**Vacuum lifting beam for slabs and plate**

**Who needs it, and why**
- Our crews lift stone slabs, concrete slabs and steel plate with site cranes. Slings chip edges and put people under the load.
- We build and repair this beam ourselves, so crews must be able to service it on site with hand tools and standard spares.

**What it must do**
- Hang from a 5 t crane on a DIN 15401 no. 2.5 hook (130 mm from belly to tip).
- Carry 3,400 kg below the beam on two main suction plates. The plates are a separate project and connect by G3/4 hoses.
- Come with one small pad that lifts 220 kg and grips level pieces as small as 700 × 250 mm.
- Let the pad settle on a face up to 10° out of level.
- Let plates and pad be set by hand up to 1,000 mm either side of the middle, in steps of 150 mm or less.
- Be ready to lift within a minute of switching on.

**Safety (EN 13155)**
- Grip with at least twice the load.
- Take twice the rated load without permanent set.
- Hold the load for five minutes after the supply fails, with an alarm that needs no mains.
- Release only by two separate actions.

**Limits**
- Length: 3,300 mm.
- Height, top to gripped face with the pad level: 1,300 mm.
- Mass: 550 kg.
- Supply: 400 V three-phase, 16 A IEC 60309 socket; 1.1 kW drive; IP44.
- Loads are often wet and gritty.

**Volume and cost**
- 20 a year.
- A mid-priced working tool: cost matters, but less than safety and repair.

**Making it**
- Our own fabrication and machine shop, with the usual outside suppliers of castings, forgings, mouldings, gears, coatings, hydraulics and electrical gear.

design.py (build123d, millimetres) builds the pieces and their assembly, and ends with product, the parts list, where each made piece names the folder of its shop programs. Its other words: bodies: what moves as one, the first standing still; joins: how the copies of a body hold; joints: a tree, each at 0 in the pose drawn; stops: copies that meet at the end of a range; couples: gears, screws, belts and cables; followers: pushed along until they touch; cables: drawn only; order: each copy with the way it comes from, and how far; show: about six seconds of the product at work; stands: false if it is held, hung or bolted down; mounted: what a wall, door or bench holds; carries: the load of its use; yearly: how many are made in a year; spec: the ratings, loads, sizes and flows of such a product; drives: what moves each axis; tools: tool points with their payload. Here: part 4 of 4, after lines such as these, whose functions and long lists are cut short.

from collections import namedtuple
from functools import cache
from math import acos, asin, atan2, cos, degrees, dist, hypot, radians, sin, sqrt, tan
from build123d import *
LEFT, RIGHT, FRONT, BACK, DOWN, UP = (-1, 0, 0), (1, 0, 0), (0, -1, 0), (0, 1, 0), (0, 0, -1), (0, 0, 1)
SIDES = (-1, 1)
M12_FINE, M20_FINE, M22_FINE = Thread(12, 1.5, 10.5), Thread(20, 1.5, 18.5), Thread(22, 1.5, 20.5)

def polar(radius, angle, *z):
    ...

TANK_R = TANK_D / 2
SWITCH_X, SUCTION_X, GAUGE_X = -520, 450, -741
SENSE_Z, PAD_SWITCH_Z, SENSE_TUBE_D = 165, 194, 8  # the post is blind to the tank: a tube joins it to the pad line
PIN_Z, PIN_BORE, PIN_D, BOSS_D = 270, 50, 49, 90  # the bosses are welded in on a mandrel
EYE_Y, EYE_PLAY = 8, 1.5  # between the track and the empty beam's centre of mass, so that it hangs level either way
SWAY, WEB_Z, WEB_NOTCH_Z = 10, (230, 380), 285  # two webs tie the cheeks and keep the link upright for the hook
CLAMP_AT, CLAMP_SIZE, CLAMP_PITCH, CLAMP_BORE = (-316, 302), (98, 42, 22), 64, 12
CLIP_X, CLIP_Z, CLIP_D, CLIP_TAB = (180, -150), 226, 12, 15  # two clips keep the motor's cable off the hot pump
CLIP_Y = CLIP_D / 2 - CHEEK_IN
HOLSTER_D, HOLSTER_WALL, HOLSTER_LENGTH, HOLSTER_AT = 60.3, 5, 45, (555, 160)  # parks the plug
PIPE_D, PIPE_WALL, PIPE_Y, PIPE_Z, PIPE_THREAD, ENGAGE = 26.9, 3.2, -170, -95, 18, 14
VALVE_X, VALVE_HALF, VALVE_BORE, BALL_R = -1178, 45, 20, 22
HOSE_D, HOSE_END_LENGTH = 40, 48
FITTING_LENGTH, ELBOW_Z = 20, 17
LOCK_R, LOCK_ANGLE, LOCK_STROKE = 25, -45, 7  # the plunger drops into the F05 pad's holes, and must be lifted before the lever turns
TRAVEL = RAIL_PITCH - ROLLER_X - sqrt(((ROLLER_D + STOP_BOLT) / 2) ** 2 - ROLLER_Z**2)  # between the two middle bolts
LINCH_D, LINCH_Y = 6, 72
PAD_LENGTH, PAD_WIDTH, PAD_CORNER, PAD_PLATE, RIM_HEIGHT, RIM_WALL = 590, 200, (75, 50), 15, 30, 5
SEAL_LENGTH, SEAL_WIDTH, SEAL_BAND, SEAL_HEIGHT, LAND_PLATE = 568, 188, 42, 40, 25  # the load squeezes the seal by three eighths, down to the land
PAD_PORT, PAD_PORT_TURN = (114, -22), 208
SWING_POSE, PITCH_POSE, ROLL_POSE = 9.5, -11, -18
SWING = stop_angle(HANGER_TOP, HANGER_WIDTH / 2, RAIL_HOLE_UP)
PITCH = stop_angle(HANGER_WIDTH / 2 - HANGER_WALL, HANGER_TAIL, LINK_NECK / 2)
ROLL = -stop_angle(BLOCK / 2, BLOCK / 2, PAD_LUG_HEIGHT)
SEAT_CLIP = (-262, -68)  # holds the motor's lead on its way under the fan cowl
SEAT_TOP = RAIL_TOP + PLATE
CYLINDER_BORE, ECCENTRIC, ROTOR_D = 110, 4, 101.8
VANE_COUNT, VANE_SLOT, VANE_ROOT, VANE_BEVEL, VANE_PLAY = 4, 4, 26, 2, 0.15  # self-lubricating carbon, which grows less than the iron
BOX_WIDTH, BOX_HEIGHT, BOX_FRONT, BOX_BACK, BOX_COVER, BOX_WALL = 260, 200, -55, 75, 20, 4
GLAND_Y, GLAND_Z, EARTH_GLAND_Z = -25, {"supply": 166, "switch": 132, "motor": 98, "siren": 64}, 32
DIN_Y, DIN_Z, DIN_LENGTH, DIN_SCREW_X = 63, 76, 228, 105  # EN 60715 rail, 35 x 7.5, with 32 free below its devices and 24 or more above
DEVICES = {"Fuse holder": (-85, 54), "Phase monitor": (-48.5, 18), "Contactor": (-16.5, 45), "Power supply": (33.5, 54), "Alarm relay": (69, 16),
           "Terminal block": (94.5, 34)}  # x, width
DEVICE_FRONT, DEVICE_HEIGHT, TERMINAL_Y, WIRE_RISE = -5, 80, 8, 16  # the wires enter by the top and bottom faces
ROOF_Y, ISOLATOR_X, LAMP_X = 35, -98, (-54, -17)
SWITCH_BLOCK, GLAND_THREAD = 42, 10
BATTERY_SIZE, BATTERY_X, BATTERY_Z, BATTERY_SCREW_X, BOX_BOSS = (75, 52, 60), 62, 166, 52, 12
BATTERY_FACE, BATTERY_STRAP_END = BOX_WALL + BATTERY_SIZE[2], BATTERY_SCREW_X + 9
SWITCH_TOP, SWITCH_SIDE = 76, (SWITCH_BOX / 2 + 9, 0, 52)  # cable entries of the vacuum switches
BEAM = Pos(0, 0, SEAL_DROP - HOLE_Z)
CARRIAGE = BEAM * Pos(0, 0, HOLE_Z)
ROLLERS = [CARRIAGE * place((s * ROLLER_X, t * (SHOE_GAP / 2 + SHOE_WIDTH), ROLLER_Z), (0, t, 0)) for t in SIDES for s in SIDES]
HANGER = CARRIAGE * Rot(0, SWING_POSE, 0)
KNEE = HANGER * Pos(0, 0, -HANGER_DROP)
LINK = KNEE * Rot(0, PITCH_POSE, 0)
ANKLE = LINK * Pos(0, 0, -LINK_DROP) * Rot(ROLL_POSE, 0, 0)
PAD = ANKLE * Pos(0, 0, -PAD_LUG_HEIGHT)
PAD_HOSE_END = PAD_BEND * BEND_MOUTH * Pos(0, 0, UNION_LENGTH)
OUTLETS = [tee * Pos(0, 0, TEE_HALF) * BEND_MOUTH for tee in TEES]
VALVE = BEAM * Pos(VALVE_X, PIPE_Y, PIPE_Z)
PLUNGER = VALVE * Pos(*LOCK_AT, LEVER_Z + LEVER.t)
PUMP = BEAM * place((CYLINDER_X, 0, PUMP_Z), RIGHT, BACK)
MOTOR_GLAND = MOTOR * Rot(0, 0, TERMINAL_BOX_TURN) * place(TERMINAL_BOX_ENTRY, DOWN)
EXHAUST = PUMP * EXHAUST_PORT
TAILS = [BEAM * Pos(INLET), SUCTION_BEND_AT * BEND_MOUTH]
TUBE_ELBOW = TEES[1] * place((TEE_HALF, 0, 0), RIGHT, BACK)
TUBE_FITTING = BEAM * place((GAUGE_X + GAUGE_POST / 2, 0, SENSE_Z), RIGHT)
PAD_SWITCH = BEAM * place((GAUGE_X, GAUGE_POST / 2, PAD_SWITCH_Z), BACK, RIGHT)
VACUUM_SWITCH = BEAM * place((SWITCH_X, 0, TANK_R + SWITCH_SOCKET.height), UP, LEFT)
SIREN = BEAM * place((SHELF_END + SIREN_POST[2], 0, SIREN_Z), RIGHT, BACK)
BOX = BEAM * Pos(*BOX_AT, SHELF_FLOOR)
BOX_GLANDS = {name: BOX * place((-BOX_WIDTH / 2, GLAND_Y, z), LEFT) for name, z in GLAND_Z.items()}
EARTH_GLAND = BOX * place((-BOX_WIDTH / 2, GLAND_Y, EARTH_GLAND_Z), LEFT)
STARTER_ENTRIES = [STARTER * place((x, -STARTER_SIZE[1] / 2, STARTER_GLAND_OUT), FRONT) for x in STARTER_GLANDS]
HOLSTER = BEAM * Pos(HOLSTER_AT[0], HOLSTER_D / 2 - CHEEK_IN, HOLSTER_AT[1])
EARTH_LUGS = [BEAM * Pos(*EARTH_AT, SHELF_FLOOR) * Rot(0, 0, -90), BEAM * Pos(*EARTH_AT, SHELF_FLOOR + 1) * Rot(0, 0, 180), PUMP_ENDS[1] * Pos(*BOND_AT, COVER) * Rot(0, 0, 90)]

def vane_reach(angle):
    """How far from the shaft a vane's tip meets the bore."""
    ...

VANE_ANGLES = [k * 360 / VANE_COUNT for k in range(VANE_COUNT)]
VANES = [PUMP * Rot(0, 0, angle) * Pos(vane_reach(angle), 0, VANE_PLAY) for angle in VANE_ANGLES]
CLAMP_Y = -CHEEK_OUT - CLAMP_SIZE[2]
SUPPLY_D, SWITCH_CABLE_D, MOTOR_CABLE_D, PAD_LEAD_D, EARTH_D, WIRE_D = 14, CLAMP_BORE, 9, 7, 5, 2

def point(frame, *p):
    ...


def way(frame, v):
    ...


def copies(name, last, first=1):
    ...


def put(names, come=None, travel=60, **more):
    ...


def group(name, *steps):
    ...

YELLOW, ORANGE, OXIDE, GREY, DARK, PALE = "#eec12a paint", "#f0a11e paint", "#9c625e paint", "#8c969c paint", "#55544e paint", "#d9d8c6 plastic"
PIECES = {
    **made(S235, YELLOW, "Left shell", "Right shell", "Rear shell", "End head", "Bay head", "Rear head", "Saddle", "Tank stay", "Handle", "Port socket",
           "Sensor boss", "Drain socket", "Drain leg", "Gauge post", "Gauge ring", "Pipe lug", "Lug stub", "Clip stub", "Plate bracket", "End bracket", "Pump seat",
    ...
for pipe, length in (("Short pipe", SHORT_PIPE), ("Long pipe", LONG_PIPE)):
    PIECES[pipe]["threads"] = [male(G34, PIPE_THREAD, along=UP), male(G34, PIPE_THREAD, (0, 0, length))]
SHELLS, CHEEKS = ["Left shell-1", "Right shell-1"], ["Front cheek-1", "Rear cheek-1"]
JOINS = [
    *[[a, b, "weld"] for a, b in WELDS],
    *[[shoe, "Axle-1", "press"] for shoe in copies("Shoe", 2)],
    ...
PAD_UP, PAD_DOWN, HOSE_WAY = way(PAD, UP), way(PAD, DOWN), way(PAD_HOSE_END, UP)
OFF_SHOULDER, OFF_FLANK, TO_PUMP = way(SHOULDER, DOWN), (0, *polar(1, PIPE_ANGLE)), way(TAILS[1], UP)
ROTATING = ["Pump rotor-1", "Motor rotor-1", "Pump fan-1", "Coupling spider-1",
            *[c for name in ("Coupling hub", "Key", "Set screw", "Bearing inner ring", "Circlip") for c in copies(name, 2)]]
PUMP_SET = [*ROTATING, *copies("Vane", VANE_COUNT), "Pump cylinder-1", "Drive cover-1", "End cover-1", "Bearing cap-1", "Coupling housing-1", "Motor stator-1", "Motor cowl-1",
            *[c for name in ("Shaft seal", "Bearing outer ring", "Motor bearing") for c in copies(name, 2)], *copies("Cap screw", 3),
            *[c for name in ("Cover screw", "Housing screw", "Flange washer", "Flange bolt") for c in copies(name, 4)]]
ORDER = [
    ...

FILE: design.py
    put("@front bridge", UP, 350),
    group("rear bridge", put(CHEEKS[1]), put("Window flange-2", DOWN, 200), put("Rear boss-1", FRONT)),
    put("@rear bridge", BACK, 200),
    group("shelf", put("Shelf-1"), put(copies("Strap nut", 2), BACK), put(copies("Strap nut", 4, 3), FRONT), put("Earth nut-1", DOWN), put(copies("Box stand", 2), UP)),
    put("@shelf", UP, 250), put("Shelf post-1", RIGHT, 100),
    group("rear tank", put("Rear shell-1"), put("Rear head-1", LEFT), put("Rear head-2", RIGHT), put(copies("Drain leg", 2), DOWN),
          put(copies("Saddle", 2), FRONT), put(copies("Tank stay", 2), UP)),
    put("@rear tank", BACK, 200), put("Link pipe-1", LEFT), put("Link pipe-2", RIGHT),
    group("lifting link", put("Hook bar-1"), put("Lifting link-1", FRONT), put("Lifting link-2", BACK)),
    put("@lifting link", UP, 260), put("Lifting pin-1", BACK, 300), put("Keeper-1", RIGHT, 100), put(copies("Keeper bolt", 2), BACK),
    put("Cable clip-3", UP), put("Clip screw-3", UP),
    group("pump", put(PUMP_SET), put("Gland-5", LEFT), put("Earth lug-3", RIGHT), put("Earth washer-2", RIGHT), put("Earth screw-2", RIGHT),
          put(copies("Pump foot", 2), DOWN), put(copies("Foot screw", 4), DOWN, 80),
          put("Inlet filter-1", FRONT, 70), put("Chest gasket-1", FRONT), put("Chest lid-1", FRONT), put(copies("Lid screw", 8), FRONT),
          put("Relief valve-1", DOWN, 13), put("Silencer-1", way(EXHAUST, UP)), put("Hose tail-1", UP)),
    put("@pump", FRONT, 320), put(copies("Seat washer", 4), DOWN, 120), put(copies("Seat screw", 4), DOWN, 120),
    put(["Seat nut-1", "Seat nut-3"], path=[[0, 0, 16], [0, -150, 0]]), put(["Seat nut-2", "Seat nut-4"], path=[[0, 0, 16], [0, 42, 0], [0, 0, -250]]),
    put("Check valve-1", UP), put("Street bend-3", UP), put("Hose tail-2", TO_PUMP, 20),
    put("Hose clip-1", path=[[0, 0, 32], [0, -130, 0]]), put("Hose clip-2", path=[[32 * c for c in TO_PUMP], [0, 0, 250]]),
    put("Suction hose-1", in_place="threaded"),  # bent by hand and pushed onto its two tails
    put(copies("Drain bung", 4, 3), DOWN), put(["Gauge case-1", "Gauge dial-1"], path=[[0, -62, 0], [0, 0, 200]]), put("Vacuum switch-1", UP),
    put("Pad switch-1", BACK, 20), put("Tube fitting-1", RIGHT, 30), put(["Valve body-1", "Valve ball-1"], FRONT), put("Union-1", RIGHT),
    group("pad line", put("Union nut-1"), put("Short pipe-1", RIGHT), put("Tee-1", RIGHT), put("Long pipe-1", RIGHT), put("Pipe lug-1", RIGHT, 200), put("Tee-2", RIGHT),
          put("Tube elbow-1", RIGHT), put(copies("Street bend", 2), UP), put(["Line bung-1", "Hose end-1"], RIGHT)),
    put("@pad line", path=[[14, 0, 0], [0, -100, 0]]), put("Lug washer-1", RIGHT), put("Lug screw-1", RIGHT),
    group("lever", put("Valve lever-1"), put(["Plunger body-1", "Plunger pin-1"], UP)),
    put("@lever", UP), put("Lever washer-1", UP), put("Lever nut-1", UP),
    put(copies("Cable clip", 2), BACK), put(copies("Clip screw", 2), BACK), put("Starter holder-1", FRONT), put(copies("Holder screw", 2), DOWN, 20),
    group("starter", put(["Starter case-1", "Breaker-1"]), put(copies("Gland", 4, 3), DOWN)),
    put("@starter", FRONT), put(copies("Starter screw", 2), FRONT, 80), put("Starter cover-1", FRONT), put(copies("Starter cover screw", 2), FRONT),
    put("Siren-1", RIGHT), put(copies("Siren screw", 2), RIGHT), put("Earth lug-1", UP), put("Earth lug-2", UP), put("Earth washer-1", UP), put("Earth screw-1", UP),
    group("control", put("Control box-1"), put(["Supply gland-1", "Signal gland-1", *copies("Gland", 2), "Earth gland-1"], LEFT),
          put([*copies("Back nut", 4), "Small back nut-1"], path=[[30, 0, 0], [0, -80, 0]]), put(["Main switch-1", "Green lamp-1", "Red lamp-1"], UP),
          *[put(names, path=[[0, 0, -40], [0, -130, 0]]) for names in (copies("Panel nut", 3), "Contact block-1")],
          *[put(names, FRONT, 140) for names in ("Battery-1", "Cushion-1", "Battery strap-1", copies("Strap screw", 2))],
          put("Mounting rail-1", FRONT, 140), put(copies("Rail screw", 2), FRONT, 140), put([f"{name}-1" for name in DEVICES], FRONT, 140),
          put("Box cover-1", FRONT), put(copies("Box cover screw", 4), FRONT)),
    put("@control", UP, 200), put(copies("Box screw", 4), BACK),
    put("Guard strap-1", UP, 260), put(copies("Strap bolt", 2), FRONT), put(copies("Strap bolt", 4, 3), BACK), put("Mains plug-1", UP),
    put(["Clamp half-1", "Rating plate-1"], FRONT), put(["Clamp half-2", *copies("Plate lock washer", 4)], FRONT), put(copies("Plate screw", 4), FRONT),
    put(copies("Clamp washer", 2), FRONT), put(copies("Clamp screw", 2), FRONT, 80),
    group("hanger", put("Hanger tube-1"), put("Hanger cap-1", way(HANGER, UP)), put("Tongue-1", way(HANGER, UP)), put("Keep pin-1", FRONT),
          put("Axle-1", FRONT, 100), put("Shoe-1", FRONT), put("Shoe-2", BACK),
          *[put([f"Roller stud-{k}", f"Roller-{k}"], way(at, UP)) for k, at in enumerate(ROLLERS, 1)]),
    put("@hanger", LEFT, 1550), put("Lock pin-1", FRONT, 200), put("Linch pin-1", UP, 40),
    put(copies("Middle washer", 2), FRONT), put(copies("Middle bolt", 2), FRONT, 200), put(copies("Middle washer", 4, 3), BACK), put(copies("Middle nut", 2), BACK),
    put("Stop washer-1", BACK), put("Stop bolt-1", BACK), put("Stop nut-1", path=[[0, -40, 0], [-150, 0, 0]]),
    put("Stop washer-2", FRONT), put("Stop bolt-2", FRONT), put("Stop nut-2", path=[[0, 40, 0], [150, 0, 0]]),
    *[put(bung, path=[[0, 0, -14], [100 * s, 0, 0]]) for bung, s in zip(copies("Drain bung", 2), SIDES)],
    group("pad link", put("Link plate-1"), put("Link block-1", way(LINK, DOWN)), put("Pitch bush-1", FRONT), put("Roll bush-1", way(LINK, LEFT), 100)),
    put("@pad link", way(HANGER, DOWN), 90), put("Pitch washer-1", FRONT), put("Pitch bolt-1", FRONT, 90), put("Pitch washer-2", BACK), put("Pitch nut-1", BACK),
    group("pad", put("Pad plate-1"), put("Pad land-1", PAD_DOWN), put("Pad rim-1", way(PAD, FRONT)), put("Pad rim-2", way(PAD, BACK)),
          put([*copies("Pad lug", 2), "Pad socket-1"], PAD_UP), put("Pad seal-1", PAD_DOWN)),
    put("@pad", PAD_DOWN), put("Roll bolt-1", way(LINK, LEFT), 150), put("Roll nut-1", way(LINK, RIGHT), 25),
    put("Pad bend-1", PAD_UP, 20), put("Hose union-1", HOSE_WAY), put("Hose end-2", HOSE_WAY),
]

MOVING = {
    "pump shaft": ROTATING,
    **{f"vane {k}": [f"Vane-{k}"] for k in range(1, VANE_COUNT + 1)},
    "valve lever": ["Valve ball-1", "Valve lever-1", "Lever washer-1", "Lever nut-1", "Plunger body-1"],
    "lever lock": ["Plunger pin-1"],
    "carriage": [*copies("Shoe", 2), "Axle-1", *copies("Roller stud", 4)],
    **{f"roller {k}": [f"Roller-{k}"] for k in range(1, 5)},
    "lock pin": ["Lock pin-1"],
    "linch pin": ["Linch pin-1"],
    "hanger": ["Tongue-1", "Keep pin-1", "Hanger cap-1", "Hanger tube-1", "Pitch bush-1", *copies("Pitch washer", 2), "Pitch bolt-1", "Pitch nut-1"],
    "pad link": ["Link plate-1", "Link block-1"],
    "pad": ["Pad plate-1", "Pad land-1", "Pad seal-1", "Pad socket-1", *copies("Pad rim", 2), *copies("Pad lug", 2), "Roll bush-1", "Roll bolt-1", "Roll nut-1",
            "Pad bend-1", "Hose union-1", "Hose end-2"],
}


def fitted(steps):
    return [name for step in steps for name in (fitted(step["steps"]) if "group" in step else step["put"]) if name[0] != "@"]


ON_HOOK = [*copies("Lifting link", 2), "Hook bar-1"]
ON_BEAM = [name for name in fitted(ORDER) if not any(name in body for body in (ON_HOOK, *MOVING.values()))]


def joint(name, kind, on, moves, frame, axis, limits=None, **more):
    return {"name": name, "type": kind, "on": on, "moves": moves, "at": point(frame, 0, 0, 0), "axis": way(frame, axis), **({"range": limits} if limits else {}), **more}


def about(limit, pose=0):
    return [round(s * limit - pose, 1) for s in SIDES]


def via(frame, p, heading, body="beam"):
    return [body, point(frame, *p), way(frame, Vector(heading).normalized())]


def run(first, points, last, frame=BEAM):
    """A cable's way from one end through points of the frame to the other."""
    spots = [Vector(p) for p in (first[-1][1], *[point(frame, *p) for p in points], last[0][1])]
    middle = [["beam", list(b), list(((b - a).normalized() + (c - b).normalized()).normalized())] for a, b, c in zip(spots, spots[1:], spots[2:])]
    return [*first, *middle, *last]


def leaves(gland):
    return [via(gland, (0, 0, z), UP) for z in (-GLAND_THREAD, 28)]


def enters(gland, depth):
    return [via(gland, (0, 0, z), DOWN) for z in (28, -depth)]


def cable(d, finish, through):
    return {"d": d, "finish": finish, "through": through}


def terminal(name, row, slot):
    """A wire's way out of a device's top face (row 1) or bottom face (row -1), slots from -2 to 2, and forward to the space before the devices."""
    x, width = DEVICES[name]
    x, z = x + slot * width / 5, DIN_Z + row * DEVICE_HEIGHT / 2
    return [((x, TERMINAL_Y, z), (0, 0, row)), ((x, DEVICE_FRONT - 4, z + row * WIRE_RISE), FRONT)]


def lamp_terminal(x, slot):
    out = polar(1, 40 * slot - 90, 0)
    return [((x + out[0] * M22_FINE.d / 2, ROOF_Y + out[1] * M22_FINE.d / 2, BOX_HEIGHT - 24), out)]


def switch_terminal(row, pole):
    """Poles -1 to 1 carry the phases, pole 2 the battery."""
    return [((ISOLATOR_X + 10 * pole - 5, ROOF_Y - SWITCH_BLOCK / 2, BOX_HEIGHT - 24 + 6 * row), FRONT)]


def battery_terminal(side):
    return [((BATTERY_X + 20 * side, BOX_BACK - BATTERY_FACE, BATTERY_Z - 20), FRONT)]


def core(z):
    return [((GLAND_THREAD - BOX_WIDTH / 2, GLAND_Y, z), RIGHT)]


def wire(colour, start, end):
    """A single core that bows out in front of the devices."""
    a, b = start[-1][0], end[-1][0]
    lane = DEVICE_FRONT - 18 - dist(a[::2], b[::2]) / 8
    middle = via(BOX, ((a[0] + b[0]) / 2, lane, (a[2] + b[2]) / 2), (b[0] - a[0], 0, b[2] - a[2]))
    return cable(WIRE_D, f"{colour} plastic", [*[via(BOX, p, out) for p, out in start], middle, *[via(BOX, p, -Vector(out)) for p, out in end[::-1]]])


PHASES = list(zip(("brown", "black", "grey"), (-1, 0, 1)))
POLES = list(zip(("red", "blue"), SIDES))
SIGNAL, MOTOR_CORE = core(GLAND_Z["switch"]), core(GLAND_Z["motor"])
WIRES = [
    # 400 V and earth
    *[wire(c, core(GLAND_Z["supply"]), switch_terminal(1, k)) for c, k in PHASES],
    *[wire(c, switch_terminal(-1, k), terminal("Fuse holder", -1, 2 * k)) for c, k in PHASES],
    *[wire(c, terminal("Fuse holder", 1, 2 * k), terminal("Contactor", 1, k)) for c, k in PHASES],
    *[wire(c, terminal("Fuse holder", 1, 2 * k), terminal("Phase monitor", 1, 2 * k)) for c, k in PHASES],
    *[wire(c, MOTOR_CORE, terminal("Contactor", -1, k)) for c, k in PHASES],
    *[wire(c, terminal("Contactor", 1, k), terminal("Power supply", 1, k - 1)) for c, k in PHASES[:2]],
    *[wire("#7fb52a", core(z), terminal("Terminal block", row, 2)) for z, row in ((GLAND_Z["supply"], 1), (GLAND_Z["motor"], -1), (EARTH_GLAND_Z, -1))],
    # the battery, through the main switch's fourth pole or the pad switch's 10 kPa contact
    wire("red", battery_terminal(-1), switch_terminal(1, 2)), wire("red", switch_terminal(-1, 2), terminal("Power supply", -1, -2)),
    *[wire("red", SIGNAL, switch_terminal(row, 2)) for row in SIDES], wire("blue", battery_terminal(1), terminal("Power supply", -1, -1)),
    *[wire(c, terminal("Power supply", -1, s / 2 + 1.5), terminal("Terminal block", -s, -2)) for c, s in POLES],
    # the contactor's coil, through the phase monitor
    wire("white", terminal("Phase monitor", -1, 2), terminal("Contactor", 1, 2)), wire("blue", terminal("Contactor", -1, 2), terminal("Terminal block", -1, -1)),
    # the alarm relay's coil, through phase monitor, motor protection switch and tank switch
    wire("red", terminal("Power supply", 1, 1), terminal("Phase monitor", -1, -2)), wire("white", terminal("Phase monitor", -1, 2), MOTOR_CORE),
    wire("white", MOTOR_CORE, terminal("Terminal block", 1, 1)), wire("white", terminal("Terminal block", 1, 1), SIGNAL),
    wire("white", SIGNAL, terminal("Alarm relay", -1, -2)), wire("blue", terminal("Alarm relay", -1, 0), terminal("Terminal block", -1, 0)),
    # the lamps, through the relay's first contact and the pad switch's 60 kPa changeover; the siren, through the relay's second contact
    wire("red", terminal("Terminal block", 1, 0), terminal("Alarm relay", 1, 0)), wire("white", terminal("Alarm relay", -1, 2), SIGNAL),
    *[wire("white", SIGNAL, lamp_terminal(x, -1)) for x in LAMP_X], wire("white", lamp_terminal(LAMP_X[1], -1), terminal("Alarm relay", 1, -2)),
    *[wire("blue", lamp_terminal(x, 1), terminal("Terminal block", -1, 1)) for x in LAMP_X],
    wire("red", terminal("Terminal block", 1, -1), terminal("Alarm relay", 1, 1)),
    wire("white", core(GLAND_Z["siren"]), terminal("Alarm relay", 1, 2)), wire("blue", core(GLAND_Z["siren"]), terminal("Terminal block", -1, 0)),
]
PAD_HOSE = [(-725, -180, -42), (-630, -215, -115), (-678, -225, -250), (-736, -205, -375), (-722, -175, -495), (-640, -135, -584), (-495, -105, -626), (-320, -112, -584)]
SUPPLY_COIL = [(645, -105, 315), (612, -152, 264), (560, -153, 236), (522, -153, 180), (545, -153, 100), (612, -153, 82), (642, -155, 140), (628, -166, 222), (600, -170, 262),
               (556, -170, 212), (585, -170, 120), (655, -170, 62), (694, -171, 115), (664, -184, 205), (608, -188, 262), (566, -188, 180), (556, -188, 70), (630, -188, 2),
               (706, -190, 90), (684, -202, 205), (636, -190, 296), (580, -140, 352)]
SWITCH_CABLE = [(620, -30, 325), (400, -30, 385), (200, -70, 415), (70, -120, 436), (-10, -146, 430), (-140, -148, 394), (-260, -156, 380)]
SWITCH_LOOP = [(-350, -165, 212), (-425, -152, 184), (-495, -150, 218), (-522, -148, 272), (-500, -105, 304), (-505, -45, 308)]
MOTOR_FEED = [(630, -25, 250), (530, -40, 165), (425, -78, 138), (378, -98, 180), (320, -114, 224),
              *[(x, CLIP_Y, CLIP_Z) for x in (250, CLIP_X[0])], (0, -105, 214), *[(x, CLIP_Y, CLIP_Z) for x in (CLIP_X[1], -180)],
              (-228, -98, 200), (-240, -125, 140), (-220, -168, 65), (-214, -176, 0), (-246, -176, -40)]
MOTOR_LEAD = [(-308, -150, -66), (-290, -112, -98), *[(SEAT_CLIP[0] - CLIP_TAB, SEAT_CLIP[1] + y, SEAT_TOP + CLIP_D / 2) for y in (-10, 10, 30)],
              (-280, 30, -100), (-280, 85, -70), (-280, 115, 10), (-280, 100, 85)]
SENSE_TUBE = [(-333, -122, -75), (-335, -116, -20), (-336, -110, 60), (-346, -90, 130), (-400, -55, 150), (-520, -42, 135), (-640, -12, 155)]
PAD_SWITCH_LEAD = [(-670, 62, 200), (-600, 18, 212)]
SIREN_CABLE = [(665, -15, 248), (705, 65, 235), (850, 95, 210), (975, 108, 205)]
EARTH_LEAD = [(672, -40, 210)]
PUMP_BOND = [(618, 42, 194), (540, 48, 168), (450, 42, 146), (380, -15, 150), (335, -55, 125)]

product = {
    "name": "Vacuum lifting beam, 3,400 kg",
    "yearly": 20,
    "pieces": PIECES,
    "bodies": {"lifting link": ON_HOOK, "beam": ON_BEAM, **MOVING},
    "joins": JOINS,
    "joints": [
        joint("suspension", "hinge", "lifting link", "beam", BEAM * Pos(0, EYE_Y, PIN_Z), BACK, about(SWAY), holds_by="load"),
        joint("linch pin", "slide", "carriage", "linch pin", CARRIAGE * Pos(0, LINCH_Y, 0), UP, [0, 35], comes_out=True),  # it sits in the lock pin
        joint("lock pin", "slide", "carriage", "lock pin", CARRIAGE, FRONT, [0, 160], comes_out=True, after={"linch pin": 35}),  # once out, both pins are in the hand
        joint("travel", "slide", "beam", "carriage", CARRIAGE, RIGHT, [-TRAVEL, TRAVEL], after={"linch pin": 35, "lock pin": 160}, holds_by=["Lock pin-1", "Rail-1"]),
        *[joint(f"roller {k}", "hinge", "carriage", f"roller {k}", at, UP) for k, at in enumerate(ROLLERS, 1)],
        joint("hanger swing", "hinge", "carriage", "hanger", CARRIAGE, BACK, about(SWING, SWING_POSE), holds_by="load"),
        joint("pad pitch", "hinge", "hanger", "pad link", KNEE, BACK, about(PITCH, PITCH_POSE), holds_by="load"),
        joint("pad roll", "hinge", "pad link", "pad", ANKLE, RIGHT, about(ROLL, ROLL_POSE), holds_by="load"),
        joint("pump", "hinge", "beam", "pump shaft", PUMP, UP),
        *[joint(f"vane {k}", "slide", "pump shaft", f"vane {k}", at, RIGHT, [round(CYLINDER_BORE / 2 + s * (ECCENTRIC + 0.2) - vane_reach(angle), 2) for s in SIDES])
          for k, (at, angle) in enumerate(zip(VANES, VANE_ANGLES), 1)],
        joint("lever lock", "slide", "valve lever", "lever lock", PLUNGER, UP, [0, LOCK_STROKE]),
        joint("valve", "hinge", "beam", "valve lever", VALVE, DOWN, [0, 90], after={"lever lock": LOCK_STROKE}, holds_by=["Plunger pin-1", "Valve body-1"]),
    ],
    "stops": [
        *[{"joint": "suspension", "at": at, "between": ["Lifting link-1", web]} for at, web in zip(about(SWAY), ("Bridge web-2", "Bridge web-1"))],
        *[{"joint": "travel", "at": s * TRAVEL, "between": [f"Roller-{k}", f"Middle bolt-{k}"]} for k, s in enumerate(SIDES, 1)],
        *[{"joint": "hanger swing", "at": at, "between": ["Hanger cap-1", "Rail-1"]} for at in about(SWING, SWING_POSE)],
        *[{"joint": "pad pitch", "at": at, "between": ["Link plate-1", "Hanger tube-1"]} for at in about(PITCH, PITCH_POSE)],
        *[{"joint": "pad roll", "at": at, "between": ["Link block-1", "Pad plate-1"]} for at in about(ROLL, ROLL_POSE)],
        *[{"joint": "valve", "at": at, "between": ["Valve ball-1", "Valve body-1"]} for at in (0, 90)],
    ],
    "couples": [{"follows": f"roller {k}", "drive": "travel", "between": [f"Roller-{k}", f"Rail-{(k + 1) // 2}"], "friction": True} for k in range(1, 5)],
    "followers": [{"joint": f"vane {k}", "between": [f"Vane-{k}", "Pump cylinder-1"], "toward": 1} for k in range(1, VANE_COUNT + 1)],  # no spring: rotation flings them out
    "drives": [{"joint": "pump", "by": ["Motor stator-1", "Motor rotor-1"], "rated": 7.4, "peak": 17, "speed": 8520, "brake": False}],
    "tools": [
        {"on": "Rail-1", "at": point(CARRIAGE, 0, 0, 0), "payload_kg": 3400},  # shared by two main plates that hang in the track when fitted
        {"on": "Pad land-1", "at": point(PAD, 0, 0, -PAD_PLATE - LAND_PLATE), "payload_kg": 220},  # 0.081 m2 inside the lip holds 4,850 N at the pad switch's 60 kPa: factor 2.25
    ],
    # 400 V, three phases and earth, 2.8 A (15 A at start), from the crane's socket: plug, 4 x 2.5 mm2 cable, main switch, 6 A fuses, contactor,
    #   7 x 1.5 mm2 cable, motor protection switch with its stop button, 4 x 1.5 mm2 cable, motor. Either switch stops the pump; the check valve keeps the vacuum.
    # 24 V DC, 1.25 A, from the power supply on two fused phases. Its mains-only output feeds the contactor's coil (0.13 A) and the alarm relay's coil (0.02 A),
    #   both through the phase monitor, so that the pump runs neither backward nor on two phases; the relay's also through the motor protection switch's
    #   auxiliary contact (two cores of its cable) and the tank's switch (yellow 7 x 1.5 mm2 cable).
    # Its battery-backed output feeds both commons of the relay. Relay out (mains or a phase lost, phases reversed, pump stopped or tripped, tanks under 65 kPa): siren and red lamp (0.17 A).
    #   Relay in: the pad switch, on five cores of the yellow cable and its own lead, lights the green lamp (0.04 A) from 60 kPa in the pad line, and else the red one.
    # The main switch's fourth pole parts the battery only once the pad line is under 10 kPa: with a load hanging it sets the siren off, and a parked lifter is silent.
    # Earth: from the plug to the terminal block, on to the motor, to the screw on the shelf and from there to the pump. There is no brake and no encoder.
    "cables": [
        cable(HOSE_D, "#4b4a47 rubber", run([via(OUTLETS[0], (0, 0, HOSE_END_LENGTH), UP)], PAD_HOSE, [via(PAD_HOSE_END, (0, 0, HOSE_END_LENGTH), DOWN, "pad")])),
        cable(SUPPLY_D, "#4c5054 rubber", run(leaves(BOX_GLANDS["supply"]), SUPPLY_COIL, [via(HOLSTER, (0, 0, HOLSTER_LENGTH + 92), DOWN)])),
        cable(SWITCH_CABLE_D, "#e9b428 plastic", run(run(leaves(BOX_GLANDS["switch"]), SWITCH_CABLE, [via(BEAM, (CLAMP_AT[0], CLAMP_Y, CLAMP_AT[1] - s * 24), DOWN) for s in SIDES]),
                                                     SWITCH_LOOP, [via(VACUUM_SWITCH, (0, 0, SWITCH_TOP), DOWN)])),
        cable(PAD_LEAD_D, "black plastic", run([via(PAD_SWITCH, SWITCH_SIDE, RIGHT)], PAD_SWITCH_LEAD, [via(VACUUM_SWITCH, SWITCH_SIDE, LEFT)])),
        cable(SENSE_TUBE_D, "#c9b45a plastic", run([via(TUBE_ELBOW, (FITTING_LENGTH, 0, ELBOW_Z), RIGHT)], SENSE_TUBE, [via(TUBE_FITTING, (0, 0, FITTING_LENGTH), DOWN)])),  # nylon tube
        cable(MOTOR_CABLE_D, PALE, run(leaves(BOX_GLANDS["motor"]), MOTOR_FEED, enters(STARTER_ENTRIES[1], 28))),
        cable(MOTOR_CABLE_D, PALE, run([via(STARTER_ENTRIES[0], (0, 0, z), UP) for z in (-28, 28)], MOTOR_LEAD, enters(MOTOR_GLAND, 35))),
        cable(MOTOR_CABLE_D, "grey plastic", run(leaves(BOX_GLANDS["siren"]), SIREN_CABLE, [via(SIREN, (70, 0, 9), LEFT)])),
        cable(EARTH_D, "#7fb52a plastic", run(leaves(EARTH_GLAND), EARTH_LEAD, [via(EARTH_LUGS[0], (22, 0, 3.5), LEFT)])),
        cable(EARTH_D, "#a9a59a plastic", run([via(EARTH_LUGS[1], (22, 0, 3.5), RIGHT)], PUMP_BOND, [via(EARTH_LUGS[2], (22, 0, 3.5), LEFT)])),
        *WIRES,
    ],
    "order": ORDER,
    "show": [
        {"move": {"hanger swing": -SWING_POSE, "pad pitch": -PITCH_POSE, "pad roll": -ROLL_POSE, "lever lock": LOCK_STROKE, "linch pin": 35}, "seconds": 1},
        {"move": {"valve": 90, "lock pin": 160}, "seconds": 0.8},
        {"move": {"travel": -30, "pump": 720}, "seconds": 1},
        {"move": {"travel": 0, "pump": 1440}, "seconds": 1},
        {"move": {"valve": 0, "lock pin": 0, "pump": 2160}, "seconds": 0.8},
        {"move": {"lever lock": 0, "linch pin": 0, "pump": 2520}, "light": True, "seconds": 0.4},
        {"move": {"suspension": 5, "hanger swing": -SWING_POSE - 5, "pump": 3240}, "seconds": 0.8},
        {"move": {"suspension": -5, "hanger swing": -SWING_POSE + 5, "pump": 3960}, "seconds": 1},
        {"move": {"suspension": 0, "hanger swing": -SWING_POSE, "pump": 4680}, "seconds": 0.8},
    ],
    "carries": [{"on": copies("Rail", 2), "newtons": 33400}, {"on": ["Pad land-1"], "newtons": 2800}],  # the beam's rating, and the pad's proof load
    "stands": False,
    "mounted": ["Hook bar-1"],  # it hangs free on the crane's hook
    "spec": {
        "size": [3000, 600, 1200],
        "grams": 500000,
        "volts": 400, "watts": 1100, "ip": 44,
        "flows": [  # 0.8 bar below the air outside
            {"of": "air", "bar": 0.8, "in": point(OUTLETS[0], 0, 0, 0), "out": point(VALVE, 0, VALVE_HALF, 0),
             "open": {"valve": 0}, "shut": {"valve": 90}, "bore": 18},
            {"of": "air", "bar": 0.8, "in": point(BEAM, SUCTION_X, 0, TANK_R), "out": point(TAILS[0], 0, 0, 3 - ENGAGE)},
            {"of": "air", "bar": 0.8, "in": point(PAD, *PAD_PORT, -PAD_PLATE), "out": point(PAD_HOSE_END, 0, 0, 0), "bore": 18},
        ],
    },
}
